We keep hearing the same thing from electronics and small-appliance makers: they glue housings by hand with reactive hot melt, and the operator spends half the shift waiting. I want a benchtop dispensing robot with two tables, so one part can be loaded while the other gets its bead. Plan on 300 a year. It should cost us under 4,000 euros to build. We're a small automation builder: our tumbler only takes pieces up to 300 mm long, and I won't spend more than about 2,500 euros on tooling for any one part.

Each table carries 10 kg of fixture and part, up to 80 mm high, with a glue path of up to 170 x 120 mm. The dispensing axis must take another 3 kg at the nozzle, for a camera or similar. Speeds are 500 mm/s in the plane and 320 mm/s up and down, and the bead has to come back to within 0.1 mm. Glue comes in standard 300 ml cartridges, 47 mm across and 215 long with an M15 x 1.5 nose. They need up to 180 °C, and the valve up to 195 °C, ready within 20 minutes.

It goes on a normal workbench in a clean assembly room: no more than 950 wide, 800 deep and 1,000 high with everything moving, and 60 kg so two people can lift it. Customers have a 220 V socket, good for 1,000 W, and air at 5 to 6 bar. A stop button must halt all motion and the glue, the head must not drop when power fails, and service people should reach the electronics without taking the machine off the bench.

---

**1. What has to move**

A table with its saddle is estimated at 1.5 kg, so a loaded one is 11.5 kg. The vertical slide with a full head is about 6 kg, or 9 kg with the extra 3 kg. Its drive and carriage add 4 kg, so the sideways axis moves 13 kg. At 500 mm/s these loads suit small motors. The harder problems are heat, hands near the work and lost time.

**2. A fixed bridge over two independent tables**

- One wide table would carry both fixtures, 20 kg, and gluing would stop for each loading.
- A moving bridge over fixed tables would have to accelerate the beam as well as the 13 kg on it, over the operator's hands.
- An arm from one column would put 128 N at up to 560 mm from its root: 72 N m on one joint.

So a beam on two columns carries X and Z, and each table has its own Y drive. At its front end a table's rear edge lies 48 mm in front of the hot valve.

The tables stand 288 mm apart. A centred 170 mm path on both needs 288 + 170 = 458 mm of X travel; we give 480. Y has 300 mm and Z 100 mm. The nozzle works from 4 to 104 mm above the tables.

**3. Belts for X and Y, a screw for Z**

X and both Y axes share one drive: a NEMA 23 stepper, a 20-tooth pulley and a 15 mm belt of 3 mm pitch. One turn is 60 mm, so 500 mm/s is 500 rpm. At 0.7 N m the belt pulls 0.7 / 0.00955 = 73 N, rated 70 N. With 10 N allowed for friction, 13 kg accelerates at 4.6 m/s² and reaches full speed in 0.11 s.

The same belt drive on Z would need 88 N x 0.00955 m = 0.84 N m just to hold 9 kg. A ball screw of 10 mm lead turns 0.3 N m into 2π x 0.3 x 0.9 / 0.01 = 170 N. It runs at 1,920 rpm for 320 mm/s. It can be driven backwards, so the motor has a spring-applied 1 N m brake; the load needs only about 0.14 N m.

The cost aim decides for steppers without encoders. Each axis homes on an optical switch and has buffers past its ends. The Z slide meets its lower buffer while the nozzle is still 3 mm above the table.

**4. Guiding an overhung head**

All axes run on pairs of 12 mm profile rails. The masses on X give about 19 N m about its rails, which stand 55 mm apart: 345 N per rail, shared by two blocks. On Z there is room for only one long block per rail, so those blocks take the tipping moment, about 6 N m each.

The first X and Z rails lie against milled shoulders and the first Y rails against pins. The second rail of each pair is set by its sled.

**5. Profiles made for the job**

The frame needs ledges, slots and drawer guides along its whole length. Milling these from solid would waste most of the metal, against the price aim, and die casting tools would exceed the tooling limit. Twelve different pieces come from nine extrusion dies in 6063; left and right pieces share a die. A hollow beam and hollow columns also help the 60 kg limit.

The X carriage reaches out through slots above and below a fixed front cover, so the drive stays covered without bellows.

**6. Keeping heat in the glue**

The cartridge stands in a 6061 barrel with a 300 W band heater. The valve hangs on a 6061 block with a 200 W heater. A 3 mm stainless spider separates them, so the two zones can be set apart.

A stainless bracket carries the hot end on two legs, each 14.5 x 4 mm. They leak 16 x 116e-6 x 130 / 0.05 ≈ 5 W; aluminium would leak about ten times that. The PTFE sleeve only guards hands. It hangs in its clamps with room to grow.

**7. A valve that shuts without air**

A spring presses the needle onto its seat: 86 N shut, 104 N open. At 5 bar the 22 mm piston gives 186 N. Seal drag is estimated at 50 to 70 N, which leaves as little as 12 N for opening and, with glue at 6 bar lifting the needle by 4 N, 86 - 70 - 4 = 12 N for the end of closing. Two rod seals with an open vent between them keep glue out of the air side. The body is stainless 303; seat and nozzle are brass.

**8. Electrics, leads and air**

Supplies, drivers, safety relay and control board sit on a drawer that pulls out with the rear panel. The temperature controllers have their own box on the left column. The stop button shuts the glue valve, lets the brake close and has the motors brake X and Y; 0.2 s later it cuts the step pulses and the drivers' supply.

Leads for the head climb inside the left column, pass through the beam's left end and follow a drag chain to the Z housing. Heaters and sensors have separate leads to the head, and only heat-proof cores continue to the hot parts. Air passes a regulator in the control box and reaches a solenoid valve behind the Z housing. From there one tube works the needle's piston and the other feeds the cartridge through its own regulator.

**Making**

- Frame, saddles, Y covers, X carriage, Z housing and cheeks: extruded 6063, sawn, milled or drilled, anodised.
- Deck: routed 6061 plate. Tables, Z plates, clamps and heated block: milled 6061.
- Most sheet covers and the floor: laser-cut 5052. Control box, its lid and rear panel: DC01 sheet, powder-coated. Brackets: stainless 304.
- Outer covers and panels too long for the tumbler have their hand-touched edges broken on the router.
- Barrel, adaptor and cap: turned 6061. Seat, piston and nozzle: turned brass. Needle: hardened 420, ground.
- Bought: rails, motors, ball screw, belts, chains, pendant, heaters, controllers and pneumatics.

**Assembly and service**

1. Build both Y drives on the open deck, shutting each clamp on its belt before the saddle goes on.
2. Add sides, covers, tables and front panel.
3. Build the beam with its drive; dowel and bolt left column, beam and right column.
4. Fit the Z unit, then head plate, hot end and control box.
5. Close the floor, push in the electrics drawer and hang the pendant.

For service the drawer comes out backwards on 450 mm of spare lead. The seal carrier screws out through the valve's cylinder.

**Check against the brief**

- Glue path 170 x 120: met. A centred path may be 192 wide and 145 deep. The outer 6.5 mm of each table is out of reach.
- Parts 80 mm high: met, with 24 mm under the raised nozzle. More than 10 mm from the bead, a wall may rise 37 mm above it before it meets the valve.
- 10 kg per table, 500 and 320 mm/s: met by calculation.
- 3 kg more at the nozzle: met by calculation. Drives and brake bear it, a long Z block takes some 36 N m against its 6, and its bracket goes on four M4 holes in the head plate's right edge, away from the leads. At 4.6 m/s², 116 mm in front of the holes and against half the plate's 8 mm, it pulls on the four screws with 3 x 4.6 x 0.116 / 0.004 = 400 N, or 100 N each; an M4 bears about 5 kN.
- Return within 0.1 mm: to be tested. Without encoders, a lost step shows only at the next homing; if the test fails, the motors need encoders.
- Bench space: met without the guard, open with it. Width is 849, depth about 690 with the pendant's plug and lead but before the customer's mains plug and air hose, height under 890 with Z up and its air loop.
- Mass: estimated at 48 to 54 kg without the guard, to be weighed with it.
- Supply: to be measured. The rated 890 W include 385 W of output from the two supplies; at about 88 % efficiency they draw 438 W, which makes 943 W. If heater tolerances use up the rest, heating must be capped while the motors run.
- Cartridge 47 x 215, M15 x 1.5: met. The barrel's bore is 48, the adaptor has the thread and the cap clears the cartridge by 3 mm.
- 180 and 195 °C within 20 minutes: missed in the glue's core, otherwise to be tested. We estimate 12 minutes for the barrel. The glue's core and the nozzle follow later, and the nozzle may stay 30 K below its block. With 1e-7 m²/s for the glue, the core needs about 0.5 x 0.023² / 1e-7 = 2,650 s, or 44 minutes. May cartridges be preheated in an oven on another socket? An insulating jacket round valve, seat and nozzle, to be tried out, must keep the nozzle warmer; below the seat it may be no wider than the nozzle's hexagon, to pass the chain brackets.
- Air: to be tested. With 70 N of drag the valve needs 174 N, or 4.7 bar.
- Stop: missed for the barrel's pressure, otherwise to be tested. The brake holds Z and the spring shuts the valve, but X and Y have no brakes. Without current and with 10 N of friction, a loaded table could run on for 11.5 x 0.5² / 2 / 10 = 0.14 m. So the motors brake first, even the heavier X within 13 x 0.5² / 2 / 70 = 0.023 m and 13 x 0.5 / 70 = 0.09 s, and the safety relay's delayed contacts cut the drivers' supply and the step pulses after 0.2 s. If the control board fails to brake them, X could still run on for 0.2 x 0.5 + 13 x 0.5² / 2 / 10 = 0.26 m. Barrel heat and pressure remain after a stop. A solenoid valve below the barrel's regulator must vent the cartridge; its place away from the heat, its lead through the drag chain and its output on the control board have to be worked out.
- No drop when power fails: met by calculation for holding, with a 1 N m brake against 0.14 N m. How far the head sags before the brake has closed isn't shown and must be worked out.
- Electronics reached on the bench: met for the drawer and the control box, if half a metre is free behind the machine. Pulled out by 450 of its 475 mm, the drawer has at most 25 mm left in its guides: it needs a rest.
- Clean assembly room: open. Hot reactive glue can give off isocyanate, so the guard needs an extraction duct.
- Build cost and tooling per part: not costed. Parts list and dies must be priced before release. Steppers, belts, shared dies and bought units serve it.

Two more weak spots remain. No guard stands between hands and the moving head. We must build one in, with an interlocked door through which only a parked table can be reached; its room, weight and cost have to be worked out. At the ends of X the nozzle passes a chain bracket by only 1.7 mm. The X buffers act 2 mm past the ends, so an overrun would strike the bracket first: its 5 mm step must grow and the chain move outward.

The model below still lacks the guard, the barrel's vent, the jacket round valve and nozzle, the drawer's rest and the chain brackets' wider step. I'll hold it back until it has them.

design.py (build123d, millimetres) builds the pieces and their assembly, and ends with product, the parts list, where each made piece names the folder of its shop programs. Its other words: bodies: what moves as one, the first standing still; joins: how the copies of a body hold; joints: a tree, each at 0 in the pose drawn; stops: copies that meet at the end of a range; couples: gears, screws, belts and cables; springs: their two ends; cables: drawn only; order: each copy with the way it comes from, and how far; show: about six seconds of the product at work; slings: cloth or cord fast to two bodies; carries: the load of its use; yearly: how many are made in a year; spec: the ratings, loads, sizes and flows of such a product; drives: what moves each axis; tools: tool points with their payload; unit: two parts of one bought reducer or screw. Part 1 of 5:

FILE: design.py
"""Benchtop hot melt dispensing robot: a fixed bridge with X and Z, two Y tables, a heated 300 ml barrel and a needle valve."""

import math
from functools import cache
from typing import NamedTuple

from build123d import *


def grid(us, vs):
    return [(u, v) for u in us for v in vs]


def pair(half, middle=0):
    return (middle - half, middle + half)


def shifted(points, *centres):
    return [(u + a, v + b) for a, b in centres for u, v in points]


def polar(r, degrees):
    return (r * math.cos(math.radians(degrees)), r * math.sin(math.radians(degrees)))


def tan(degrees):
    return math.tan(math.radians(degrees))


# ---------------------------------------------------------------- Standards
PITCH = {3: 0.5, 4: 0.7, 5: 0.8, 6: 1, 8: 1.25, 10: 1, 12: 1, 9.525: 25.4 / 24, 13.157: 25.4 / 19}
UNF_3_8, G_1_8, G_1_4 = 9.525, 9.728, 13.157  # 3/8-24 UNF nozzle thread, G1/8 and G1/4 air threads
CLEARANCE = {3: 3.4, 4: 4.5, 5: 5.5, 6: 6.6, 8: 9}  # ISO 273 medium
COUNTERBORE = {3: 6.2, 4: 7.6, 5: 9.5}
COUNTERSINK = {4: 9, 5: 11.2}  # ISO 10642
SHEET, THICK_SHEET, BRACKET_T = 1.5, 2, 3  # bent at an inside radius of one thickness
CLINCH_HOLE = 4.2  # self-clinching nut M3
DIE_RADIUS = 0.4  # corners of the extrusions
EDGE_BREAK = 0.3  # on cut edges that a hand meets, where the piece is too long to be tumbled

# ---------------------------------------------------------------- Base
BASE_W, BASE_H, FOOT_H = 640, 120, 30
DECK_Z = FOOT_H + BASE_H
DECK_FRONT, DECK_BACK, DECK_T = -240, 280, 8
SIDE_W, SIDE_WALL, LEDGE_W, LEDGE_T, SILL_W, SILL_H = 25, 3, 41, 8, 60, 10
DECK_W = BASE_W - 2 * SIDE_W - 0.6
TOP_SLOT = 15  # from the outer face
SIDE_SLOTS, SIDE_RIBS = (28, 82), (48, 55, 62)  # heights of the T-slots and grooves
SIDE_PORTS, SIDE_PORT_IN, SIDE_CAP_Y = (5.5, 108), 19, DECK_FRONT + 10
DECK_SCREW_X, DECK_SCREW_YS = 287, (-145, -35, 75, 185)
FLOOR_FRONT, FLOOR_SCREW_X, FLOOR_SCREW_YS = -268, 271, (-200, -70, 60, 190)
FOOT_D, FOOT_STUD, FOOT_X, FOOT_YS = 52, 9.5, 271, (-250, 245)
FLOOR_FRONT_SCREWS = grid((-180, 0, 180), [FOOT_YS[0]])
FLOOR_SCREWS = grid(pair(FLOOR_SCREW_X), FLOOR_SCREW_YS) + FLOOR_FRONT_SCREWS
CABLE_WAY_D, CABLE_WAY_Z, DECK_WAY_D, LEAD_WAY_D, Z_WAY_D = 24, 85, 9, 6.5, 13

# Front panel: y from the deck's front edge, z from the base's underside
PANEL_WALL, PANEL_LIP, PANEL_NOSE, PANEL_FACE, SLOPE = 3, -12, -60, -50, 40
NOSE_TOP, NOSE_BOTTOM = BASE_H - (PANEL_LIP - PANEL_NOSE) * tan(SLOPE), 58
FACE_TOP = NOSE_BOTTOM - (PANEL_FACE - PANEL_NOSE)
PANEL_SKIN = [(PANEL_LIP, BASE_H), (PANEL_NOSE, NOSE_TOP), (PANEL_NOSE, NOSE_BOTTOM), (PANEL_FACE, FACE_TOP), (PANEL_FACE, 0)]
PANEL_PORTS = [(-6, 114), (-54, 68), (-44, 6)]
BUTTON_D, STOP_D, BUTTON_PITCH, STOP_X = 19, 22, 48, 222
BUTTON_XS, SELECTOR_X = (-191, STOP_X - BUTTON_PITCH, STOP_X + BUTTON_PITCH), STOP_X - 2 * BUTTON_PITCH
ROCKER_CUT, ROCKER_AT = (28, 22), (255, 23)  # KCD4 rocker
DSUB_CUT, DSUB_PITCH, DSUB_AT = (19, 11), 25, (-260, 22)  # nine-pin D-sub
FRONT_CAP_SCREWS = PANEL_PORTS + grid([SIDE_CAP_Y - DECK_FRONT], SIDE_PORTS)
REAR_SCREWS = grid(pair(BASE_W / 2 - SIDE_PORT_IN), SIDE_PORTS)

# Electrics on their tray (x, y) and on the rear panel (x, height)
TRAY_W, TRAY_FRONT, TRAY_RIM, TRAY_GUIDE = BASE_W - 2 * SIDE_W - 2, -195, (510, 20), (5, 2.5, 2)  # the guide's reach, gap and thickness
TRAY_SCREWS = grid(pair(120), [SILL_H + 13])
LOGIC_SUPPLY_AT, LOGIC_SUPPLY_HOLES = (-175, -90), grid(pair(27.5), [0])
SUPPLY_AT, SUPPLY_HOLES, SUPPLY_WASHER = (125, -90), grid(pair(75), pair(25)), (4.3, 12, 1.6)  # the washer keeps the screw within the 3 mm that the supply allows
DRIVERS_AT, DRIVER_HOLES = grid((-195, -100, -5, 90), [75]), grid([0], pair(56))
BOARD_AT, BOARD_SIZE, BOARD_T, BOARD_LIFT, BOARD_HOLES = (0, 205), (130, 90), 1.6, 10, grid(pair(60), pair(40))
BOARD_PLUGS = {**{f"{axis} driver": (-39 + 26 * k, 38) for k, axis in enumerate(("x", "y1", "z", "y2"))}, **{f"{axis} home": (-42 + 16 * k, -38) for k, axis in enumerate(("x", "y1", "y2"))},
               "buttons": (10, -38), "stop": (30, -38), "supply": (58, 22), "head": (58, -20), "pendant": (-58, 0)}
RELAY_AT, RELAY_HOLES = (-45, -120), grid([0], pair(50))
TERMINALS_AT, TERMINAL_HOLES = (205, 75), grid([0], pair(50))
TRAY_NUTS = shifted(DRIVER_HOLES, *DRIVERS_AT) + shifted(BOARD_HOLES, BOARD_AT) + shifted(RELAY_HOLES, RELAY_AT) + shifted(TERMINAL_HOLES, TERMINALS_AT)
FLOOR_VENTS = grid(range(-90, 91, 12), [-218])
FAN_AT, FAN_HOLES = (0, 60), grid(pair(25), pair(25))
INLET_AT, INLET_CUT, INLET_HOLES = (215, 55), (28, 32), grid(pair(20), [0])  # IEC 60320 C14
EARTH_AT, BULKHEAD_HOLE = (165, 42), 12.5

# ---------------------------------------------------------------- Bridge
COLUMN_W, COLUMN_D, COLUMN_H, COLUMN_FRONT = 30, 100, 580, 180
COLUMN_Y, COLUMN_TOP = COLUMN_FRONT + COLUMN_D / 2, FOOT_H + COLUMN_H
COLUMN_INNER, COLUMN_OUTER, COLUMN_END = 6, 3, 8  # walls
COLUMN_BOLTS, BOLT_ACCESS_D, BEAM_ACCESS_D = grid(pair(25), SIDE_SLOTS), 14, 11
COLUMN_DOWELS = grid([0], SIDE_PORTS)
COLUMN_PORTS = pair((COLUMN_D - COLUMN_END) / 2)
COLUMN_HOLE_X, COLUMN_HOLE_ZS, HOOK_SCREW_ZS = 22, (461, 399), (358, 275)
BEAM_Z, BEAM_H, BEAM_WALL, BEAM_REAR_WALL = 561, 100, 4, 3
BEAM_TOP = BEAM_Z + BEAM_H / 2
WEB_Y = 210  # the X rails' seat
BEAM_LIP, BEAM_BACK = WEB_Y - COLUMN_FRONT - 1, WEB_Y - COLUMN_FRONT - COLUMN_D
BEAM_PORTS, BEAM_DOWELS = grid(pair(40), (-6, -56)), grid(pair(10), [-DECK_T / 2])
BEAM_WAY_Y, BEAM_EXIT_X, X_SWITCH_WAY = 246, -298, (-4, -301.5)  # cable ways
BEAM_EARTH = (-255, 272)
BEAM_COVER_H, BEAM_COVER_T = 80, 3
BEAM_COVER_SCREWS = grid(pair(BASE_W / 2 + COLUMN_HOLE_X), pair(21))
MOTOR_WINDOW, MOTOR_WINDOW_X, MOTOR_LID, MOTOR_LID_SCREWS = (60, 66), 282, (96, 74), grid(pair(41), (-25, 10))

# ---------------------------------------------------------------- Belt axes: x across, y along, z above the rails' seat
class BeltAxis(NamedTuple):
    travel: float
    motor: float  # from mid travel
    idler: float
    home: float  # 0: at the motor's end, 180: at the idler's
    side: int  # the rail at whose end the home switch stands
    stops: tuple  # ends that have a stop block: 0 at home, 180 away from it


X_DRIVE, Y_DRIVE = BeltAxis(480, 285, -274.5, 180, -1, ()), BeltAxis(300, 244, -195.5, 0, 1, (0,))
RAIL_W, RAIL_H, RAIL_PITCH, RAIL_SEAT, RAIL_GAUGE = 12, 8, 25, 3.5, 55  # MGN12
SHOULDER_W, SHOULDER_H, SEAT_STOCK = 3, 1.5, 0.5  # the first rail of X and Z lies against a milled shoulder; the extrusions have stock on all rail and block seats
PIN_D, RAIL_PIN_L = 5, 10
RAIL_PINS = grid([-(RAIL_GAUGE + RAIL_W + PIN_D) / 2], pair(162.5))  # the first rail of each Y lies against two pins; every second rail is set by its sled
BLOCK_W, BLOCK_TOP, BLOCK_THREAD = 27, 13, 3.5
BLOCK_L, BLOCK_HOLES = 34.7, grid(pair(10), pair(7.5))  # MGN12C
LONG_BLOCK_L, LONG_BLOCK_HOLES = 45.4, grid(pair(10), pair(10))  # MGN12H
BLOCKS_AT = grid(pair(RAIL_GAUGE / 2), pair(31))
BLOCK_SCREWS = [(x + u, y + v) for x, y in BLOCKS_AT for u, v in BLOCK_HOLES]
MOTOR_W, MOTOR_L, MOTOR_FLANGE, MOTOR_PILOT, SHAFT_D, SHAFT_FLAT = 56.4, 56, 5, 38.1, 8, 3.5  # NEMA 23
MOTOR_HOLES = grid(pair(47.14 / 2), pair(47.14 / 2))
TEETH, BELT_PITCH, PULLEY_D, PULLEY_FLANGE_D, PULLEY_Z, PULLEY_W = 20, 3, 18.34, 24, 0.5, 18  # HTD 3M
BELT_W, BELT_T, BELT_Z, SET_SCREW_Z = 15, 1.2, 2, -2.7
BELT_BACK = PULLEY_D / 2 + BELT_T
BELT_SQUEEZE, TOOTH_GAP = 0.3, 1.7  # the belt's teeth, 1.8 wide, wedge in the clamp's gaps
CLAMP_FACE = BELT_BACK - BELT_SQUEEZE
IDLER_SPACER, IDLER_SHIM_T = (5.2, 6.8), 1
TENSIONER, TENSIONER_TONGUE, TENSIONER_SCREWS, TAKE_UP = (46, 20, 8), 12, grid(pair(17), [0]), 6
SLED_L, SLED_TOP, TUNNEL_W, TUNNEL_H, BLOCK_SCREW_SINK = 100, 27, 28, 23, 3
SLED_TUNNEL = [(TUNNEL_W / 2, TUNNEL_H), (TUNNEL_W / 2, BLOCK_TOP)]
CLAMP_L, CLAMP_BACK, CLAMP_FOOT, CLAMP_LAND = 24, -6.5, 1.5, 17.3
CLAMP_SCREWS, CLAMP_PLATE_SCREWS = grid([-2], pair(8)), grid(pair(4), [19.8])
SWITCH_BEYOND, SWITCH_HOLES = 11.5, grid(pair(9.5), [0])
FLAG_T, FLAG_OFFSET, FLAG_REACH, FLAG_SPAN, FLAG_SCREW_ZS = 1, 8, 15, (9, 27), (17, 23.5)
BUFFER_D, BUFFER_H, BUFFER_STUD, BUFFER_X, BUFFER_Z, OVERTRAVEL = 15, 10, 6, 30, 17, 2
X_BUFFER, X_BUFFER_AT = ((BASE_W - X_DRIVE.travel - SLED_L) / 2 - OVERTRAVEL, 16, 5), (-BUFFER_X, 17.5)  # height, diameter and stud; in the columns
STOP_BLOCK, STOP_BLOCK_SCREWS = (12, 25, 23), grid([0], (12.5, 20.5))

# ---------------------------------------------------------------- Tables
Y_PITCH, Y_MIDDLE, Y_POSE = 288, -16, -150
Y_COVER_W, Y_COVER_H, Y_COVER_T, Y_SKIRT, Y_COVER_ENDS = 116, 31, 2.5, 8, (-222, 280)
Y_COVER_PORTS, END_PLATE_SCREWS = grid(pair(54), [26.5]), grid(pair(43), [10])
END_BLOCK, END_BLOCK_SCREWS, END_BLOCK_SEAT, END_BUFFER = (98, 10, 25), grid(pair(30), [0]), 9, (-19.5, 19)
GUARD_H, GUARD_SCREWS = BLOCK_TOP - 0.8, grid((Y_COVER_ENDS[0] + END_BLOCK[1] / 2, Y_COVER_ENDS[1] - END_BLOCK[1] / 2), [4])
SADDLE_W, SADDLE_H, RISER_W, WING_TOP = 138, 44, 10, 20
TABLE = (205, 145, 10)
TABLE_SCREWS = grid(pair((SADDLE_W - RISER_W) / 2), pair(44))
TABLE_HOLES, FIXTURE_HOLES = grid((-95, -57, -19, 0, 19, 57, 95), (-60, -20, 20, 60)), grid(pair(42), pair(65))
CHAIN_H, CHAIN_WALL, CHAIN_HOLE_IN, CHAIN_HOLES = 18, 1.5, 9, pair(6)
Y_CHAIN_X, Y_CHAIN_BEND = 270, -168
Y_BRACKET_W, Y_BRACKET_T, Y_BRACKET_SCREWS = 22, THICK_SHEET, pair(6)
JOGGLE, JOGGLE_Z, JOGGLE_ANGLE = 5, 14, 30  # the bracket steps outward, so that the nozzle's hexagon passes it at the ends of X


class Chain(NamedTuple):
    width: float
    radius: float
    in_bend: int  # links
    lower: int
    upper: int

    @property
    def pitch(self):
        return 2 * self.radius * math.sin(math.pi / 2 / self.in_bend)

    @property
    def fixed_holes(self):
        return self.lower * self.pitch - CHAIN_HOLE_IN

    @property
    def moving_holes(self):
        return self.upper * self.pitch - CHAIN_HOLE_IN


X_CHAIN, Y_CHAIN = Chain(38, 45, 6, 17, 13), Chain(29, 35, 5, 16, 3)
X_CHAIN_BEND, X_CHAIN_Y = 114, 243
Y_CHAIN_TOP = DECK_Z + CHAIN_H + 2 * Y_CHAIN.radius
Y_BRACKET_AT = Y_CHAIN_BEND + Y_CHAIN.moving_holes - Y_MIDDLE - Y_POSE
Y_BRACKET_H, Y_BRACKET_REACH = Y_CHAIN_TOP - DECK_Z - SADDLE_H, Y_CHAIN_X - (Y_PITCH + TABLE[0]) / 2
Y_CHAIN_SCREWS = [(x + u, Y_CHAIN_BEND + Y_CHAIN.fixed_holes) for x in pair(Y_CHAIN_X) for u in CHAIN_HOLES]
DECK_TUBE_WAYS, TABLE_AIR_INLETS, SWITCH_WAY = grid(pair(Y_CHAIN_X), [268]), grid(pair(Y_CHAIN_X), [30]), (40, 232)

# ---------------------------------------------------------------- Z axis: x across, y up from the housing's foot, z forward of the rails' seat
X_POSE, Z_FOOT = -190, 390
CARRIAGE_W, CARRIAGE_WING, CARRIAGE_FACE, CARRIAGE_FLANGE = 116, (41, 45), 38, 8
Z_W, Z_L, Z_DEPTH, Z_WALL, Z_BACK, Z_COVER_W = 100, 332, 64, 6, 8, 76
Z_SEAT_Y = WEB_Y - CARRIAGE_FACE - Z_BACK
Z_MOUNTS = grid(pair(12.5), [-52]) + grid(pair(30), [52])  # about the beam's middle
Z_COVER_SCREW_X, Z_COVER_SCREW_YS = 19.5, (5, 293)
Z_PORTS = grid(pair((Z_W - Z_WALL) / 2), (-3, 58))
Z_TRAVEL, Z_DOWN, Z_MIDDLE, Z_GAUGE, SCREW_H, SCREW_D, LEAD = 100, 38, 92, 52, 29, 12, 10  # the slide lands on its buffer before the nozzle reaches a table
Z_POSE = Z_MIDDLE - Z_TRAVEL / 2 + Z_DOWN
Z_SLIDE, Z_SLIDE_SEAT = (78, 50, 32), 30
Z_BLOCK_SCREWS = [(x + u, v) for x in pair(Z_GAUGE / 2) for u, v in LONG_BLOCK_HOLES]
NUT_D, NUT_L, NUT_FLANGE, NUT_HOLES = 24, 48.5, 10, [polar(16, a) for a in (30, 150, 210, 330)]  # SFS1210 nut
FOOT_PLATE, BEARING_BLOCK, MOTOR_PLATE = (0, 10), (186, 18), (241, 8)  # height and thickness
Z_PLATE_SCREW_X, RETAINER_HOLES = 32, grid(pair(12), pair(12))
BEARING_608, BEARING_685 = (8, 12.5, 22, 7), (5, 6.9, 11, 5)  # bore, inner ring, outside, width
BEARING_PRESS = 0.01  # N7 seats in aluminium
Z_MOTOR_L, BRAKE_L, COUPLING_AT, Z_FLAG_X, Z_BUFFER_X = 45, 34, 214, -33, 28
Z_BUFFERS = ((6, BUFFER_D), (18, 10))  # height and diameter, below and above
CHEEK_T, CHEEK_FLANGE, CHEEK_SCREWS = 4, (65, 72), [(0, 20), (-19.5, 38), (19.5, 38)]
HOOD_W, HOOD_BACK, HOOD_H, HOOD_WAY = 90, 103, 82, (30, -50)  # behind the housing
X_BRACKET_W, X_BRACKET_H, X_BRACKET_REACH, X_BRACKET_SCREWS = 76, 56, 94, grid(pair(20), (-46, -22))
X_SHELF_Z = BEAM_TOP + 2 * X_CHAIN.radius
SOLENOID_AT, SOLENOID_HOLES, SOLENOID_H = (0, 70), grid([0], pair(9)), 17
SOLENOID_IN, SOLENOID_OUTS = (-20, -8), grid((-9, 1), [-19.5])
Z_PLATE_SCREWS = grid(pair(Z_PLATE_SCREW_X), [y + t / 2 for y, t in (FOOT_PLATE, BEARING_BLOCK, MOTOR_PLATE)])
Z_PIN_X, Z_PIN_L = 14, 16
Z_PLATE_PINS = [(x, y + t / 2) for y, t in (FOOT_PLATE, BEARING_BLOCK, MOTOR_PLATE) for x in pair(Z_PIN_X)]
Z_PLATE_SCREW_SINK, CARRIAGE_EARTH = 4.4, (0, -34)
Z_RAIL_L, Z_WAY = Z_TRAVEL + Z_SLIDE[1], (34, 321)
Z_LEAD_WAY = (-31.5, 8)
X_CHAIN_MOVING_SCREWS = [(X_CHAIN_BEND - X_CHAIN.moving_holes - X_POSE, X_CHAIN_Y - Z_SEAT_Y - Z_BACK + u) for u in CHAIN_HOLES]
BEARING_TOP = sum(BEARING_BLOCK) + 0.4  # the outer rings stand proud, so that the retainer clamps them
SCREW_SHOULDER, SCREW_TOP = BEARING_TOP - 2 * BEARING_608[3], COUPLING_AT + 12
COUPLING_SCREW_ZS = (4.5, 20.5)
JOURNAL_D, JOURNAL_FLAT, JOURNAL_Z = 6, 2.5, BEARING_TOP + 9.2  # the screw's drive end, over which the M8 x 1 lock nut passes

# ---------------------------------------------------------------- Head: heights above the bench as drawn
HEAD_PLATE, HEAD_PLATE_Z = (110, 206, 8), 388
HEAD_SCREW_X, HEAD_SCREW_ZS = 47, (578, 542, 506, 470)
EXTRA_SCREW_ZS = (560, 524, 488, 452)  # for a camera or similar, in the head plate's right edge between its own screws
HEAD_FACE_Y = Z_SEAT_Y - CHEEK_FLANGE[1] - HEAD_PLATE[2]
BARREL_Y, VALVE_Y = 33, -28
BAND_W, BAND_H, BAND_ZS, BAND_R, BAND_EAR, BAND_GAP = 106, 26, (410, 459), 49, 24, 2
BAND_SCREW_X, BAND_MOUNT_X, BAND_MOUNT_SEAT = 48, 20, 5
ADAPTOR_Z, SLEEVE_GAP = 340, 1.5  # the sleeve is a guard only: it hangs in the clamps, with room to grow at both ends
SLEEVE_D, SLEEVE_BORE, SLEEVE_L, SLEEVE_Z = 86, 72, 202.5, ADAPTOR_Z + SLEEVE_GAP
BAND_BORE, SLEEVE_GROOVES = SLEEVE_D - 1, [pair(BAND_H / 2 + 0.4, z + BAND_H / 2 - SLEEVE_Z) for z in BAND_ZS]  # PTFE slips and creeps, so the clamps lie in grooves
BARREL_D, BARREL_BORE, BARREL_L, BARREL_PITCH, BARREL_THREADS = 54, 48, 199, 1.5, (14.5, 38)  # M54 x 1.5
NECK_D, NECK_L = 51.9, 7.5  # the cap's O-ring seals on the barrel's plain neck
BARREL_NECK = [(NECK_D - 1, BARREL_L), (NECK_D, BARREL_L - 1.4), (NECK_D, BARREL_L - NECK_L), (BARREL_D, BARREL_L - NECK_L - 1)]
ADAPTOR_D, ADAPTOR_FLANGE, ADAPTOR_CUP, ADAPTOR_FLOOR, ADAPTOR_H = 78, 8, 62, 36, 50
BARREL_Z, SLEEVE_RECESS, BARREL_CORE = ADAPTOR_Z + ADAPTOR_FLOOR, ADAPTOR_D + 1.5, round(BARREL_D - 1.08 * BARREL_PITCH, 1)
BARREL_SEAL_D, SEAL_DEPTH, CORD, RELIEF = 51, 1.2, 1.5, 3
CARTRIDGE_D, CARTRIDGE_L, NOSE_D, NOSE_PITCH, NOSE_L, GLUE_D = 47, 215, 15, 1.5, 11, 4.2  # 300 ml cartridge with an M15 x 1.5 nose; it stands 15 out of the barrel
NOSE_SEAL = (10, 2.5)  # under the nose's end face, captive in the thread's relief
GLUE_Z, GLUE_L = BARREL_Z - SEAL_DEPTH + 1, 181
RING_D, RING_Z, RING_H, RING_SPIGOT = 85, 545, 11, 5
CAP_D, CAP_Z, CAP_H, GRIP_D, GRIP_H = 58, 557, 37, 56, 38
CAP_DEPTH = BARREL_Z + BARREL_L - CAP_Z
CAP_THREAD, CAP_BORE, CAP_GROOVE_D, CAP_SEAL_Z, CAP_ROOF, CAP_BOSS = 9, NECK_D + 0.1, NECK_D + 2 * SEAL_DEPTH, 15, 36, (32, 13)  # the roof clears the cartridge by 3
CAP_TOP, CAP_CROWN = CAP_H + CAP_BOSS[1], (52, 3)
CAP_STEPS = [(CAP_BOSS[0] - 1, CAP_TOP), (CAP_BOSS[0], CAP_TOP - 0.5), (CAP_BOSS[0], CAP_H + CAP_CROWN[1]), (CAP_CROWN[0], CAP_H + CAP_CROWN[1]), (CAP_CROWN[0], CAP_H), (CAP_D - 2, CAP_H)]
GRIP_SCREWS, GRIP_SEAT, GRIP_BORE, GRIP_GAP = grid(pair(12), [0]), 25, 14, 0.5
GRIP_SOCKET = [(CAP_CROWN[0] + 0.4, GRIP_GAP), (CAP_CROWN[0] + 0.4, CAP_CROWN[1] + 1), (CAP_BOSS[0] + 2, CAP_CROWN[1] + 1), (CAP_BOSS[0] + 2, CAP_BOSS[1])]  # it touches only the boss's top
PIPE_Z, PIPE_L, PIPE_THREAD, REGULATOR_Z, REGULATOR_W, REGULATOR_TURN = 598, 83, 9, 692, 40, 18
SLIDE_VALVE_L = 50
HEATER_Z, HEATER_L, STRAP_W = 400, 125, 8  # the barrel's sensor is strapped on under the band, its thermal fuse above
LEAD_SLOT, LEAD_ANGLE = (16, 38), 135  # open at the sleeve's foot, so that it slides over the leads
BARREL_LOCK_ZS = (ADAPTOR_H - 5, RING_H / 2)  # set screws in adaptor and top ring
MOUNT_T, MOUNT_W, MOUNT_FORK, MOUNT_FRONT, MOUNT_ARCH, MOUNT_H = 4, 68, 39, 1, 14, 68  # the hot end's bracket
MOUNT_LEG_XS, MOUNT_BACK = pair((MOUNT_W + MOUNT_FORK) / 4), HEAD_FACE_Y - BARREL_Y
MOUNT_PINS, MOUNT_FOOT_SCREWS, MOUNT_SCREWS = grid(MOUNT_LEG_XS, [7]), grid(MOUNT_LEG_XS, [22]), grid(pair(25), [59])
STAY_W, STAY_H, STAY_REACH, STAY_Z, STAY_PIN, STAY_HOLE, STAY_SCREWS = 28, 30, 20, RING_Z + RING_H + 2, (0, 36), 4.03, grid(pair(7), [23])
BREAK_T, BREAK_HUB, BREAK_PAD, BREAK_ARM = 3, 13, 9, 3
SENSOR_BOX_AT, SENSOR_BOX, SENSOR_BOX_SCREWS, SENSOR_PLUG = (-7, 33), (18, 24, 11), grid([0], pair(7)), (10, 22)  # behind the bracket
HEATER_SCREWS = grid([BARREL_D / 2 + 5.5], (17.5, 62.5, 107.5))
BAND_MOUNTS = grid(pair(BAND_MOUNT_X), [z + BAND_H / 2 for z in BAND_ZS])
NOSE_CORE, NOSE_RELIEF, NOSE_FLOOR = NOSE_D - NOSE_PITCH, (NOSE_D + 0.4, 4), ADAPTOR_FLOOR - SEAL_DEPTH - NOSE_L - 0.8 * NOSE_SEAL[1]
RING_OUTSIDE = [(SLEEVE_BORE - 2.5, -RING_SPIGOT), (SLEEVE_BORE - 1.5, 0.5 - RING_SPIGOT), (SLEEVE_BORE - 1.5, 0), (RING_D, 0), (RING_D, RING_H - 1), (RING_D - 2, RING_H)]
VALVE_W, VALVE_D, VALVE_H, VALVE_Z = 35, 32, 64, 298
BLOCK_REAR, BLOCK_SCREW_SEAT, HOT_BLOCK_SCREWS = 42, 20, grid(pair(11), pair(14))
BLOCK_FRONT, HOT_BLOCK_H = VALVE_Y + VALVE_D / 2 - BARREL_Y, ADAPTOR_Z - BREAK_T - VALVE_Z
PORT_Z, PORT_SEAL_D, HOT_ROD_Z, HOT_SENSOR_Z = 20, 9, 7, 32.5  # above the valve's underside
FILTER_DEPTH, HOT_EARTH, CUT_OUT_AT = BLOCK_REAR + 12, (-11, 30), (-4, 23)
VALVE_SCREWS, VENT_Z, AIR_Z = grid(pair(11.5), [14]), 34, 35
CYLINDER_D, CYLINDER_Z, CARRIER_D, CARRIER_Z, CHAMBER_D = 22, 44, 10, 25, 5.2
NEEDLE_D, NEEDLE_TOP, NEEDLE_THREAD, NEEDLE_TIP_D, NEEDLE_STROKE, SEAT_ANGLE = 3, 54, 6, 1, 1, 60
ROD_SEAL, PISTON_Z, PISTON_H, PISTON_STUB, PISTON_GROOVE_D = (6.2, 2.5), 48, 7, (7, 12), 19.5
SPRING_D, SPRING_WIRE, SPRING_COILS, SPRING_FITTED, SPRING_FREE = 12, 1.8, 5, 18, 23  # 17 N/mm: 86 N shut and 104 N open, against 50 to 70 N of seal drag
LID_T, LID_BOSS, LID_HEX, LID_HEX_TOP, LID_TOP, VALVE_LID_SCREWS = 3, 6, 16, 16, 22, grid(pair(13), pair(11.5))
BREATHER, SPRING_POCKET = (4, 24, 1), PISTON_Z + PISTON_H + SPRING_FITTED - VALVE_H
SEAT_D, SEAT_H, SEAT_SPIGOT, SEAT_STUD, SEAT_SCREWS = 34, 13, (8.5, 3), 8, grid(pair(8.5), pair(8.5))
SEAT_MOUTH, SEAT_THROAT, SEAT_OUTLET, SEAT_SEAL_D = 3.4, 1.5, (2.5, 21), 13
NOZZLE_SOCKET = (8.5, 12.2)
SEAT_END, SEAT_PILOT_D = SEAL_DEPTH - SEAT_H - NOZZLE_SOCKET[1], NOZZLE_SOCKET[0] - 0.2
SEAT_NOSE = [(SEAT_PILOT_D, SEAT_END), (SEAT_PILOT_D, -SEAT_H - SEAT_STUD), (UNF_3_8, 0.6 - SEAT_H - SEAT_STUD)]
NEEDLE_Z = SEAT_SPIGOT[1] - (SEAT_MOUTH - NEEDLE_TIP_D) / 2 / tan(SEAT_ANGLE / 2)
NOZZLE_L, NOZZLE_NECK, NOZZLE_HEX, NOZZLE_HEX_SPAN, NOZZLE_STEM, NOZZLE_BORE = 39, 14, 17, (-17, -11), 5, 0.5
NOZZLE_WAY = (3.5, NOZZLE_L - 4.5)
CARRIER_THREAD, CARRIER_HEX, CARRIER_PLAY, SEAL_LIP = (12, 4.5), (9, 3), 0.04, (5.4, 0.8)  # M12 x 1; a lip keeps each rod seal in
CARRIER_SHANK = CYLINDER_Z - CARRIER_Z
CARRIER_L = CARRIER_SHANK + CARRIER_HEX[1]
CARRIER_SKIN = [(CARRIER_D - CARRIER_PLAY - 0.4, 0), (CARRIER_D - CARRIER_PLAY, 0.5), (CARRIER_D - CARRIER_PLAY, CARRIER_SHANK - CARRIER_THREAD[1]),
                (CARRIER_THREAD[0] - 1.2, CARRIER_SHANK - CARRIER_THREAD[1]), (CARRIER_THREAD[0], CARRIER_SHANK - CARRIER_THREAD[1] + 0.6)]
ROD_SEAL_ZS = (SEAL_LIP[1], CARRIER_L - SEAL_LIP[1] - ROD_SEAL[1])
NEEDLE_L, NEEDLE_CONE = NEEDLE_TOP - NEEDLE_Z, (NEEDLE_D - NEEDLE_TIP_D) / 2 / tan(SEAT_ANGLE / 2)
PISTON_D = CYLINDER_D - 0.1
NOZZLE_TIP = [(1.4, -NOZZLE_L), (NOZZLE_STEM, 4 - NOZZLE_L), (NOZZLE_STEM, NOZZLE_HEX_SPAN[0])]
CONNECTOR_BLOCK, CONNECTOR_Z, CONNECTOR_SCREW_ZS, CONNECTOR_AT = (22, 26, 31), 544, (7, 24), (-11, -16)
BUNDLE_AT, BUNDLE_TURN, BUNDLE_D, UNION_D, UNION_L = (-123, 103, 677), -25, 17, 12, 30  # a tie gathers the head's leads in front of the valve tube's union
BUNDLE_LANES = [polar(BUNDLE_D / 2 - 3, a) for a in (0, 110, 180, 250)]

# ---------------------------------------------------------------- Control box and pendant
BOX_W, BOX_H, BOX_D, BOX_Z = 100, 360, 135, 255
BOX_SEAM = SHEET + 0.2  # each wall ends so far short of the corner
BOX_SWITCH_Z, CONTROLLER_ZS, GAUGE_Z, BOX_REGULATOR_Z = 319, (263, 196), 104, 42  # above the box's underside
CONTROLLER_W, CONTROLLER_CUT = 48, 45  # 1/16 DIN
CONTROLLER_LAMPS = grid([-19.5], (17, 11, 5, -1)) + grid([17], (17, 4))
GAUGE_D, GAUGE_CASE, GAUGE_HOLES = 58, 40, [polar(25.5, a) for a in (90, 210, 330)]
BOX_SCREWS, BOX_WAY = grid([COLUMN_D / 2], (35, 150, 325)), (72, 230)  # depth and height
SSRS_AT, SSR_HOLES = grid([107], (70, 145)), grid([0], pair(23.8))
BOX_LID_IN, BOX_LID_SCREW_YS, BOX_LID_EARTH = 10, (30, 105), (105, 200)
BOX_FUSE, BOX_AIR_OUT = (-64, 38), (-22, 65)
BOX_AIR_IN, BOX_EARTH = (-BOX_W / 2, BOX_REGULATOR_Z - REGULATOR_W / 2 - 8), (-45, 228)  # on the back
PENDANT_X = 345
PENDANT_Z, PENDANT_T = 223, 30
PENDANT_SCREEN, PENDANT_SCREEN_Z, KEY_MAT, KEY_COLUMNS = (75, 48), 156, (pair(31), (18, 117)), (-22.5, -7.5, 7.5, 22.5)
HOOK_W, HOOK_Z, HOOK_H, HOOK_REACH, HOOK_TIP = 14, 265, 110, 13, 12

# ---------------------------------------------------------------- Where the groups stand
WAYS = {"+X": (1, 0, 0), "-X": (-1, 0, 0), "+Y": (0, 1, 0), "-Y": (0, -1, 0), "+Z": (0, 0, 1), "-Z": (0, 0, -1)}


def on(face, level, points=((0, 0),), frame=Location()):
    """Places on a face, each with its z pointing out of it; points give the other two of x, y, z."""
    k = "XYZ".index(face[1])
    return [frame * Location(Plane((*p[:k], level, *p[k:]), x_dir=(0, 1, 0) if k == 0 else (1, 0, 0), z_dir=WAYS[face])) for p in points]


def at(face, level, point=(0, 0), frame=Location()):
    return on(face, level, [point], frame)[0]


def on_both_sides(half, points, frame=Location()):
    return on("-X", -half, points, frame) + on("+X", half, points, frame)


def within(frames, places):
    return [frame * place for frame in frames for place in places]


BASE, PANEL, REAR = Pos(0, 0, FOOT_H), Pos(0, DECK_FRONT, FOOT_H), Pos(0, DECK_BACK, FOOT_H)
FLOOR, TRAY = Pos(0, 0, FOOT_H + SHEET), Pos(0, 0, FOOT_H + SILL_H + SHEET)
BOARD = TRAY * Pos(BOARD_AT) * Rot(0, 0, 180)
STRIP = Pos(0, (PANEL_LIP + PANEL_NOSE) / 2, (BASE_H + NOSE_TOP) / 2) * Rot(SLOPE, 0, 0)
COLUMNS = [Pos(x, COLUMN_Y, FOOT_H) for x in pair(BASE_W / 2)]
X_AXIS = Location(Plane((0, WEB_Y, BEAM_Z), x_dir=(0, 0, -1), z_dir=(0, -1, 0)))
Y_AXES = [Pos(x, Y_MIDDLE, DECK_Z) for x in pair(Y_PITCH / 2)]
BELT_AXES = [(Y_AXES[0], Y_DRIVE, Y_POSE), (Y_AXES[1], Y_DRIVE, Y_POSE), (X_AXIS, X_DRIVE, X_POSE)]
SLEDS = [frame * Pos(0, pose) for frame, _, pose in BELT_AXES]
PULLEYS = [frame * Pos(0, drive.motor) for frame, drive, _ in BELT_AXES]
IDLERS = [frame * Pos(0, drive.idler) for frame, drive, _ in BELT_AXES]
Y_ENDS = within(Y_AXES, [Pos(0, Y_COVER_ENDS[0]), Pos(0, Y_COVER_ENDS[1]) * Rot(0, 0, 180)])
Y_BRACKETS = [sled * Pos(side * TABLE[0] / 2, Y_BRACKET_AT, SADDLE_H) * Rot(0, 0, 90 - 90 * side) for sled, side in zip(SLEDS, (-1, 1))]
Z_AXIS = at("-Y", Z_SEAT_Y, (X_POSE, Z_FOOT))
Z_SLED, SPINDLE = Z_AXIS * Pos(0, Z_POSE), Pos(X_POSE, Z_SEAT_Y - SCREW_H, Z_FOOT)
Z_MOTOR = at("-Z", sum(MOTOR_PLATE), frame=SPINDLE) * Rot(0, 0, 90)
HOOD, X_BRACKET = Pos(X_POSE, Z_SEAT_Y + Z_BACK, Z_FOOT + Z_L), Pos(X_POSE, Z_SEAT_Y + Z_BACK, X_SHELF_Z)
FLAGS = [sled * Rot(0, 0, drive.home) * Pos(drive.side * RAIL_GAUGE / 2, SLED_L / 2) for sled, (_, drive, _) in zip(SLEDS, BELT_AXES)] + [Z_SLED * Pos(Z_FLAG_X, Z_SLIDE[1] / 2)]
Z_SWITCH = Pos(Z_FLAG_X + FLAG_OFFSET, Z_MIDDLE + (Z_TRAVEL + Z_SLIDE[1]) / 2 + SWITCH_BEYOND)
BARREL, VALVE = Pos(X_POSE, BARREL_Y, 0), Pos(X_POSE, VALVE_Y, VALVE_Z)
HOT_BLOCK = BARREL * Pos(0, 0, VALVE_Z)
ADAPTOR, STAY = BARREL * Pos(0, 0, ADAPTOR_Z), BARREL * Pos(0, 0, STAY_Z)
LEAD_SIDE = BARREL * Rot(0, 0, LEAD_ANGLE - 180)
BARREL_SENSOR, BARREL_FUSE = (LEAD_SIDE * Pos(0, 0, z) for z in (HEATER_Z - STRAP_W - 0.5, HEATER_Z + HEATER_L + 0.5))
CUT_OUT, SENSOR_PLUGS = at("-X", -VALVE_W / 2, CUT_OUT_AT, HOT_BLOCK), at("+Y", MOUNT_BACK, SENSOR_BOX_AT, ADAPTOR)
CONNECTOR = Pos(X_POSE - HEAD_PLATE[0] / 2, HEAD_FACE_Y + HEAD_PLATE[2], CONNECTOR_Z)
BUNDLE = at("-Y", 0, frame=Pos(X_POSE, 0) * Pos(BUNDLE_AT) * Rot(0, 0, BUNDLE_TURN))
UNION = BUNDLE * Pos(*BUNDLE_LANES[0], -UNION_L / 2 - 4)
BOX = Pos(-BASE_W / 2 - COLUMN_W, COLUMN_FRONT, BOX_Z)
REGULATORS = [at("-Y", SHEET, (-BOX_W / 2, BOX_REGULATOR_Z), BOX), at("-Y", -26, (0, REGULATOR_Z), BARREL * Rot(0, 0, REGULATOR_TURN))]
REGULATOR_OUTLET = at("+Y", REGULATOR_W / 2, (0, -26), REGULATORS[0])
INLET_ELBOW, GAUGE_ELBOW = (at(face, level, (0, -26), REGULATORS[0]) * Rot(0, 0, 180) for face, level in (("-Y", -REGULATOR_W / 2), ("+X", 18)))
EARTH_LUGS = [at("-Y", 0, EARTH_AT, REAR), at("-Y", BOX_D - SHEET, BOX_EARTH, BOX), at("-Z", 0, HOT_EARTH, HOT_BLOCK) * Rot(0, 0, -90),
              at("+X", SHEET - BOX_W, BOX_LID_EARTH, BOX), at("+Z", BEAM_TOP, BEAM_EARTH) * Rot(0, 0, 180), at("+Y", BRACKET_T, CARRIAGE_EARTH, X_BRACKET)]
GLAND = at("-Z", 0, CONNECTOR_AT, CONNECTOR)
DSUB = at("-Y", PANEL_FACE, DSUB_AT, PANEL)
HOOK = Pos(BASE_W / 2 + COLUMN_HOLE_X, COLUMN_FRONT, HOOK_Z)


def switch_place(drive):
    return Rot(0, 0, drive.home) * Pos(FLAG_OFFSET + drive.side * RAIL_GAUGE / 2, (drive.travel + SLED_L) / 2 + SWITCH_BEYOND)


def stop_places(drive):
    return [Rot(0, 0, drive.home) * Pos(-drive.side * BUFFER_X, 0) * Rot(0, 0, end) * Pos(0, (drive.travel + SLED_L) / 2 + OVERTRAVEL + BUFFER_H) for end in drive.stops]


def rail_holes(length):
    count = length // RAIL_PITCH
    return [((count - 1) / 2 - k) * RAIL_PITCH for k in range(count)]


def rail_screws(length, gauge=RAIL_GAUGE):
    """Every second hole of a pair of rails, counted from their ends."""
    steps = [y for y in rail_holes(length)[::2] if y > 0]
    return [(x, y) for y in sorted(steps + [-s for s in steps]) for x in pair(gauge / 2)]


SWITCHES = [frame * switch_place(drive) for frame, drive, _ in BELT_AXES] + [Z_AXIS * Z_SWITCH]
STOP_BLOCKS = [frame * place for frame, drive, _ in BELT_AXES for place in stop_places(drive)]
BUFFERS = within(STOP_BLOCKS, on("-Y", 0, [(0, BUFFER_Z)])) + within(Y_ENDS[::2], on("+Y", END_BLOCK[1], [END_BUFFER]))

# ---------------------------------------------------------------- Features
CUT = Mode.SUBTRACT
RISING, SINKING = (Align.CENTER, Align.CENTER, Align.MIN), (Align.CENTER, Align.CENTER, Align.MAX)


def slab(xs, ys, zs, radius=0, mode=Mode.ADD):
    """A block between these limits, with its upright edges rounded."""
    with BuildSketch(Plane.XY.offset(min(zs))) as outline:
        with Locations((sum(xs) / 2, sum(ys) / 2)):
            Rectangle(abs(xs[1] - xs[0]), abs(ys[1] - ys[0]))
        if radius:
            fillet(outline.vertices(), radius)
    extrude(outline.sketch, abs(zs[1] - zs[0]), dir=(0, 0, 1), mode=mode)


def boss(places, d, height):
    with Locations(*places):
        Cylinder(d / 2, height, align=RISING)


def hexagon(place, across_flats, height, mode=Mode.ADD):
    with BuildSketch(Plane(place)) as outline:
        RegularPolygon(across_flats / 2, 6, major_radius=False)
    extrude(outline.sketch, height, dir=Plane(place).z_dir, mode=mode)


def turned(profile, mode=Mode.ADD):
    """A profile of (diameter, z), revolved about z."""
    with BuildSketch(Plane.XZ) as half:
        Polygon(*[(d / 2, z) for d, z in profile], align=None)
    revolve(half.sketch, Axis.Z, mode=mode)


def drilled(places, d, depth):
    with Locations(*places):
        Cylinder(d / 2, depth, align=SINKING, mode=CUT)


def tapped(places, m, depth, blind=False):
    drilled(places, m, depth)
    if blind:
        drilled(places, round(m - PITCH[m], 1), depth + 2 * PITCH[m])


def counterbored(places, m, depth, sink):
    drilled(places, CLEARANCE[m], depth)
    drilled(places, COUNTERBORE[m], sink)


def countersunk(places, m, depth):
    drilled(places, CLEARANCE[m], depth)
    with Locations(*places):
        Cone(m / 2, COUNTERSINK[m] / 2, (COUNTERSINK[m] - m) / 2, align=SINKING, mode=CUT)


def window(places, size, depth, radius=0):
    """A rectangular opening; a slot where the radius is half its width."""
    with BuildSketch(*map(Plane, places)) as outline:
        if 2 * radius == min(size):
            SlotOverall(max(size), min(size), rotation=90 * (size[1] > size[0]))
        elif radius:
            RectangleRounded(*size, radius)
        else:
            Rectangle(*size)
    extrude(outline.sketch, depth, dir=-Plane(places[0]).z_dir, mode=CUT)


def prism(axis, span, outline, voids=(), radius=DIE_RADIUS, mode=Mode.ADD):
    """An outline with rounded corners, run along X, Y or Z; its points give the other two coordinates."""
    plane = {"X": Plane.YZ.offset(span[0]), "Y": Plane.XZ.offset(-span[0]), "Z": Plane.XY.offset(span[0])}[axis]
    with BuildSketch(plane) as section:
        Polygon(*counterclockwise(outline), align=None)
        for void in voids:
            Polygon(*counterclockwise(void), align=None, mode=CUT)
        if radius:
            fillet(section.vertices(), radius)
    extrude(section.sketch, span[1] - span[0], dir=WAYS["+" + axis], mode=mode)


def break_rims(faces):
    """Chamfers the outline of each face."""
    chamfer([edge for face in faces for edge in face.outer_wire().edges()], EDGE_BREAK)


def break_mouths(places, d):
    with Locations(*places):
        Cone(d / 2 - EDGE_BREAK, d / 2 + EDGE_BREAK, 2 * EDGE_BREAK, align=SINKING, mode=CUT)


def counterclockwise(points):
    return points if sum(a[0] * b[1] - a[1] * b[0] for a, b in zip(points, points[1:] + points[:1])) > 0 else points[::-1]


def both_halves(half):
    return half + [(-u, v) for u, v in reversed(half)]


def flange(corner, along, toward, width, height, t=SHEET):
    """A square bend and its leg. corner: the middle of the outside corner; along: the way the sheet runs into it; toward: the way the leg points."""
    x, y = Vector(WAYS[along]), Vector(WAYS[toward])
    with BuildSketch(Plane(corner, x_dir=x, z_dir=x.cross(y))) as section:
        with Locations((-2 * t, 2 * t)):
            Circle(2 * t)
            Circle(t, mode=CUT)
            Rectangle(2 * t, 2 * t, align=(Align.MIN, Align.MAX), mode=Mode.INTERSECT)
        with Locations((-t, 2 * t)):
            Rectangle(t, height - 2 * t, align=Align.MIN)
    extrude(section.sketch, width / 2, both=True)


def t_slot(middle, mouth, lip, width, depth):
    """(depth, place) round a T-slot."""
    half = [(0, mouth / 2), (lip, mouth / 2), (lip, width / 2), (depth, width / 2)]
    return [(d, middle - w) for d, w in half] + [(d, middle + w) for d, w in reversed(half)]


def rail_shoulder(gauge):
    """(across, height) round the rib that the first rail is pushed against."""
    edge = (gauge + RAIL_W) / 2
    return [(edge + SHOULDER_W, 0), (edge + SHOULDER_W, SHOULDER_H), (edge, SHOULDER_H), (edge, 0)]


def grooves(places):
    """(depth, place) along a face with V-grooves."""
    return [point for p in places for point in ((0, p - 1), (0.8, p), (0, p + 1))]


# ---------------------------------------------------------------- Base
def side_member(side):
    """Origin: the foot of the outer face. side: -1 left, 1 right."""
    ledge, (reach, gap, lip) = BASE_H - DECK_T, TRAY_GUIDE
    guide = [(SIDE_W, SILL_H + gap + lip), (SIDE_W + reach, SILL_H + gap + lip), (SIDE_W + reach, SILL_H + gap), (SIDE_W, SILL_H + gap)]
    skin = [(0, 0), *t_slot(SIDE_SLOTS[0], 8.4, 4, 16.4, 12), *grooves(SIDE_RIBS), *t_slot(SIDE_SLOTS[1], 8.4, 4, 16.4, 12), (0, BASE_H),
            *[(u, BASE_H - d) for d, u in t_slot(TOP_SLOT, 6.2, 2, 11, 7)], (SIDE_W, BASE_H), (SIDE_W, ledge), (LEDGE_W, ledge), (LEDGE_W, ledge - LEDGE_T),
            (SIDE_W, ledge - LEDGE_T), *guide, (SIDE_W, SILL_H), (SILL_W, SILL_H), (SILL_W, SHEET), (SIDE_W, SHEET), (SIDE_W, 0)]
    void = [(SIDE_WALL, SILL_H), *[p for z in SIDE_SLOTS for p in ((SIDE_WALL, z - 11), (15, z - 11), (15, z + 11), (SIDE_WALL, z + 11))],
            (SIDE_WALL, ledge - LEDGE_T), (SIDE_W - SIDE_WALL, ledge - LEDGE_T), (SIDE_W - SIDE_WALL, SILL_H)]
    with BuildPart() as member:
        prism("Y", (DECK_FRONT, DECK_BACK), [(-side * u, z) for u, z in skin], [[(-side * u, z) for u, z in void]])
        outer = "+X" if side > 0 else "-X"
        tapped(on("+Z", ledge, grid([side * (DECK_SCREW_X - BASE_W / 2)], DECK_SCREW_YS)), 5, LEDGE_T)
        tapped(on("-Z", SHEET, grid([side * (FLOOR_SCREW_X - BASE_W / 2)], FLOOR_SCREW_YS)), 4, SILL_H - SHEET)
        tapped(on("-Z", SHEET, [(side * (FOOT_X - BASE_W / 2), FOOT_YS[1])]), 8, SILL_H - SHEET)
        tapped(on(outer, 0, grid([SIDE_CAP_Y], SIDE_PORTS)), 4, 10, blind=True)
        tapped(on("+Y", DECK_BACK, grid([-side * SIDE_PORT_IN], SIDE_PORTS)), 4, 10, blind=True)
        drilled(on(outer, 0, [(COLUMN_Y, CABLE_WAY_Z - FOOT_H)]), CABLE_WAY_D, SIDE_W)
        drilled(on(outer, 0, shifted(COLUMN_DOWELS, (COLUMN_Y, 0))), 4, 7)
    return member.part


def make_left_side():
    return side_member(-1)


def make_right_side():
    return side_member(1)


def make_front_panel():
    w, rebate = PANEL_WALL, FLOOR_FRONT - DECK_FRONT - 0.5
    sill = [(rebate, 0), (rebate, SHEET), (0, SHEET), (0, SILL_H), (rebate - w, SILL_H), (rebate - w, w)]
    (y0, z0), (y1, z1), (y2, z2) = PANEL_PORTS
    inside = [(y2 + 4, w), (y2 + 4, z2 + 4), (PANEL_FACE + w, z2 + 4), (PANEL_FACE + w, FACE_TOP + w * tan(22.5)), (PANEL_NOSE + w, NOSE_BOTTOM + w * tan(22.5)),
              (PANEL_NOSE + w, z1 - 4), (y1 + 4, z1 - 4), (y1 + 4, z1 + 4), (PANEL_NOSE + w, z1 + 4), (PANEL_NOSE + w, NOSE_TOP - w * tan(45 - SLOPE / 2)),
              (PANEL_LIP + w * tan(SLOPE / 2), BASE_H - w), (y0 - 4, z0 - 4), (0, z0 - 4), (0, BASE_H)]
    with BuildPart() as panel:
        prism("X", pair(BASE_W / 2), PANEL_SKIN + sill + inside)
        drilled(on("+Z", 0, grid((*BUTTON_XS, SELECTOR_X), [0]), STRIP), BUTTON_D + 0.5, w)
        drilled(on("+Z", 0, [(STOP_X, 0)], STRIP), STOP_D + 0.5, w)
        window(on("-Y", PANEL_FACE, [ROCKER_AT]), ROCKER_CUT, w, 1.6)
        window(on("-Y", PANEL_FACE, [DSUB_AT]), DSUB_CUT, w, 2)
        tapped(on("-Y", PANEL_FACE, shifted(grid(pair(DSUB_PITCH / 2), [0]), DSUB_AT)), 3, w)
        tapped(on("-Z", SHEET, shifted(FLOOR_FRONT_SCREWS, (0, -DECK_FRONT))), 4, SILL_H - SHEET)
        tapped(on("-Z", SHEET, grid(pair(FOOT_X), [FOOT_YS[0] - DECK_FRONT])), 8, SILL_H - SHEET)
        tapped(on("+X", BASE_W / 2, PANEL_PORTS) + on("-X", -BASE_W / 2, PANEL_PORTS), 4, 10, blind=True)
    return panel.part


def make_front_cap():
    with BuildPart() as cap:
        prism("X", (0, SHEET), [(18, BASE_H), *PANEL_SKIN, (18, 0)], radius=1.5)
        drilled(on("+X", SHEET, FRONT_CAP_SCREWS), CLEARANCE[4], SHEET)
    return cap.part

def belt_seat(frame, drive):
    """The holes that a belt axis needs in the plate under it."""
    motor, idler = frame * Pos(0, drive.motor), frame * Pos(0, drive.idler)
    tapped(on("+Z", 0, rail_screws(drive.travel + SLED_L), frame) + on("+Z", 0, SWITCH_HOLES, frame * switch_place(drive)), 3, DECK_T)
    tapped(on("+Z", 0, MOTOR_HOLES, motor) + within([frame], within(stop_places(drive), on("+Z", 0, STOP_BLOCK_SCREWS))), 4, DECK_T)
    drilled([motor], MOTOR_PILOT + 0.1, DECK_T)
    window([idler], (TENSIONER_TONGUE + 0.3, TENSIONER[1] + TAKE_UP), DECK_T, (TENSIONER_TONGUE + 0.3) / 2)
    window(on("+Z", 0, TENSIONER_SCREWS, idler), (CLEARANCE[4], CLEARANCE[4] + TAKE_UP), DECK_T, CLEARANCE[4] / 2)


def make_deck():
    with BuildPart() as deck:
        slab(pair(DECK_W / 2), (DECK_FRONT, DECK_BACK), (-DECK_T, 0))
        for x in pair(Y_PITCH / 2):
            frame = Pos(x, Y_MIDDLE)
            belt_seat(frame, Y_DRIVE)
            tapped(on("+Z", 0, shifted(END_BLOCK_SCREWS, (0, Y_COVER_ENDS[0] + END_BLOCK[1] / 2), (0, Y_COVER_ENDS[1] - END_BLOCK[1] / 2)), frame), 4, DECK_T)
            drilled(on("+Z", 0, [SWITCH_WAY], frame), DECK_WAY_D, DECK_T)
            drilled(on("+Z", 0, RAIL_PINS, frame), PIN_D, DECK_T)
        countersunk(on("+Z", 0, grid(pair(DECK_SCREW_X), DECK_SCREW_YS)), 5, DECK_T)
        tapped(on("+Z", 0, Y_CHAIN_SCREWS), 3, DECK_T)
        drilled(on("+Z", 0, DECK_TUBE_WAYS), DECK_WAY_D, DECK_T)
    return deck.part


def make_floor():
    with BuildPart() as floor:
        slab(pair(DECK_W / 2 - 0.2), (FLOOR_FRONT, DECK_BACK), (-SHEET, 0), 2)
        window(on("+Z", 0, FLOOR_VENTS), (4, 30), SHEET, 2)
        chamfer(floor.edges().group_by(Axis.Z)[0], EDGE_BREAK)
        drilled(on("+Z", 0, FLOOR_SCREWS), CLEARANCE[4], SHEET)
        drilled(on("+Z", 0, grid(pair(FOOT_X), FOOT_YS)), CLEARANCE[8], SHEET)
    return floor.part


def make_electrics_tray():
    """A drawer in the side members' guides; the rear panel is its front."""
    with BuildPart() as tray:
        slab(pair(TRAY_W / 2), (TRAY_FRONT + 4 * SHEET, DECK_BACK - 4 * SHEET), (-SHEET, 0), 5)
        slab(pair(TRAY_RIM[0] / 2), (TRAY_FRONT + 2 * SHEET, DECK_BACK - 2 * SHEET), (-SHEET, 0))
        flange((0, TRAY_FRONT, -SHEET), "-Y", "+Z", *TRAY_RIM)
        flange((0, DECK_BACK, -SHEET), "+Y", "+Z", *TRAY_RIM)
        drilled(on("+Z", 0, shifted(SUPPLY_HOLES, SUPPLY_AT)), CLEARANCE[4], SHEET)
        drilled(on("+Z", 0, shifted(LOGIC_SUPPLY_HOLES, LOGIC_SUPPLY_AT)), CLEARANCE[3], SHEET)
        drilled(on("+Z", 0, TRAY_NUTS) + on("+Y", DECK_BACK, shifted(TRAY_SCREWS, (0, -SILL_H - SHEET))), CLINCH_HOLE, SHEET)
    return tray.part


def make_rear_panel():
    with BuildPart() as panel:
        prism("Y", (0, SHEET), both_halves([(BASE_W / 2, 0), (BASE_W / 2, BASE_H)]), radius=2)
        window(on("+Y", SHEET, shifted(grid(range(-18, 19, 6), [0]), FAN_AT)), (4, 44), SHEET, 2)
        chamfer(panel.faces().filter_by(Axis.Y).edges(), EDGE_BREAK)
        drilled(on("+Y", SHEET, REAR_SCREWS + shifted(FAN_HOLES, FAN_AT) + [EARTH_AT]), CLEARANCE[4], SHEET)
        window(on("+Y", SHEET, [INLET_AT]), INLET_CUT, SHEET, 2)
        drilled(on("+Y", SHEET, shifted(INLET_HOLES, INLET_AT)), CLINCH_HOLE, SHEET)
        drilled(on("+Y", SHEET, TABLE_AIR_INLETS), BULKHEAD_HOLE, SHEET)
        drilled(on("+Y", SHEET, TRAY_SCREWS), 3.8, SHEET)
    return panel.part


# ---------------------------------------------------------------- Bridge
def on_column(points):
    """Points of the beam's section as a column's (y, z)."""
    return [(WEB_Y - h - COLUMN_Y, BEAM_Z - across - FOOT_H) for across, h in points]


def column(side):
    """Origin: the middle of the inner face's lower edge."""
    half, room, rib = COLUMN_D / 2, COLUMN_D / 2 - COLUMN_END, COLUMN_W - 9
    skin = [(0, -half), *grooves(pair(44)), (0, half), (COLUMN_W, half), *[(COLUMN_W - d, -y) for d, y in grooves(pair(44))], (COLUMN_W, -half)]
    void = [(COLUMN_INNER, -room), (COLUMN_INNER, room), (COLUMN_W - COLUMN_OUTER, room), (COLUMN_W - COLUMN_OUTER, 5), (rib, 5), (rib, -5), (COLUMN_W - COLUMN_OUTER, -5), (COLUMN_W - COLUMN_OUTER, -room)]
    outer, wall, face = "+X" if side > 0 else "-X", side * COLUMN_INNER, side * COLUMN_W
    with BuildPart() as post:
        prism("Z", (0, COLUMN_H), [(side * x, y) for x, y in skin], [[(side * x, y) for x, y in void]])
        break_rims(post.faces().filter_by(Axis.Z))
        for points, m, access in ((COLUMN_BOLTS, 8, BOLT_ACCESS_D), (on_column(BEAM_PORTS), 6, BEAM_ACCESS_D)):
            drilled(on(outer, wall, points), CLEARANCE[m], COLUMN_INNER)
            drilled(on(outer, face, points), access, COLUMN_OUTER)
        for points in (on_column(BEAM_DOWELS), COLUMN_DOWELS):
            locating, clocking = on(outer, wall, points)
            drilled([locating], 4, COLUMN_INNER)
            window([clocking], (4, 5), COLUMN_INNER, 2)
        tapped(on(outer, wall, on_column([X_BUFFER_AT])), X_BUFFER[2], COLUMN_INNER)
        drilled(on(outer, wall, [(0, CABLE_WAY_Z - FOOT_H), (BEAM_WAY_Y - COLUMN_Y, BEAM_Z - FOOT_H)]), CABLE_WAY_D, COLUMN_INNER)
        heights = [BEAM_Z + z for _, z in BEAM_COVER_SCREWS[:2]] + list(COLUMN_HOLE_ZS) + list(HOOK_SCREW_ZS) * (side > 0)
        tapped(on("-Y", -half, [(side * COLUMN_HOLE_X, z - FOOT_H) for z in heights]), 4, COLUMN_END)
        break_mouths(on("-Y", -half, [(side * COLUMN_HOLE_X, z - FOOT_H) for z in COLUMN_HOLE_ZS]), 4)
        break_mouths(on(outer, face, on_column(BEAM_PORTS)), BEAM_ACCESS_D)
        for end, level in (("-Z", 0), ("+Z", COLUMN_H)):
            tapped(on(end, level, grid([face / 2], COLUMN_PORTS)), 4, 10, blind=True)
        if side < 0:
            corner = (-half, BOX_Z - FOOT_H)
            tapped(on(outer, face, shifted(BOX_SCREWS, corner)), 5, COLUMN_W - rib)
            drilled(on(outer, face, shifted([BOX_WAY], corner)), CABLE_WAY_D, COLUMN_OUTER)
    return post.part


def make_left_column():
    return column(-1)


def make_right_column():
    return column(1)


def make_column_cap():
    with BuildPart() as cap:
        slab(pair(COLUMN_W / 2), pair(COLUMN_D / 2), (0, THICK_SHEET), 1)
        drilled(on("+Z", THICK_SHEET, grid([0], COLUMN_PORTS)), CLEARANCE[4], THICK_SHEET)
    return cap.part
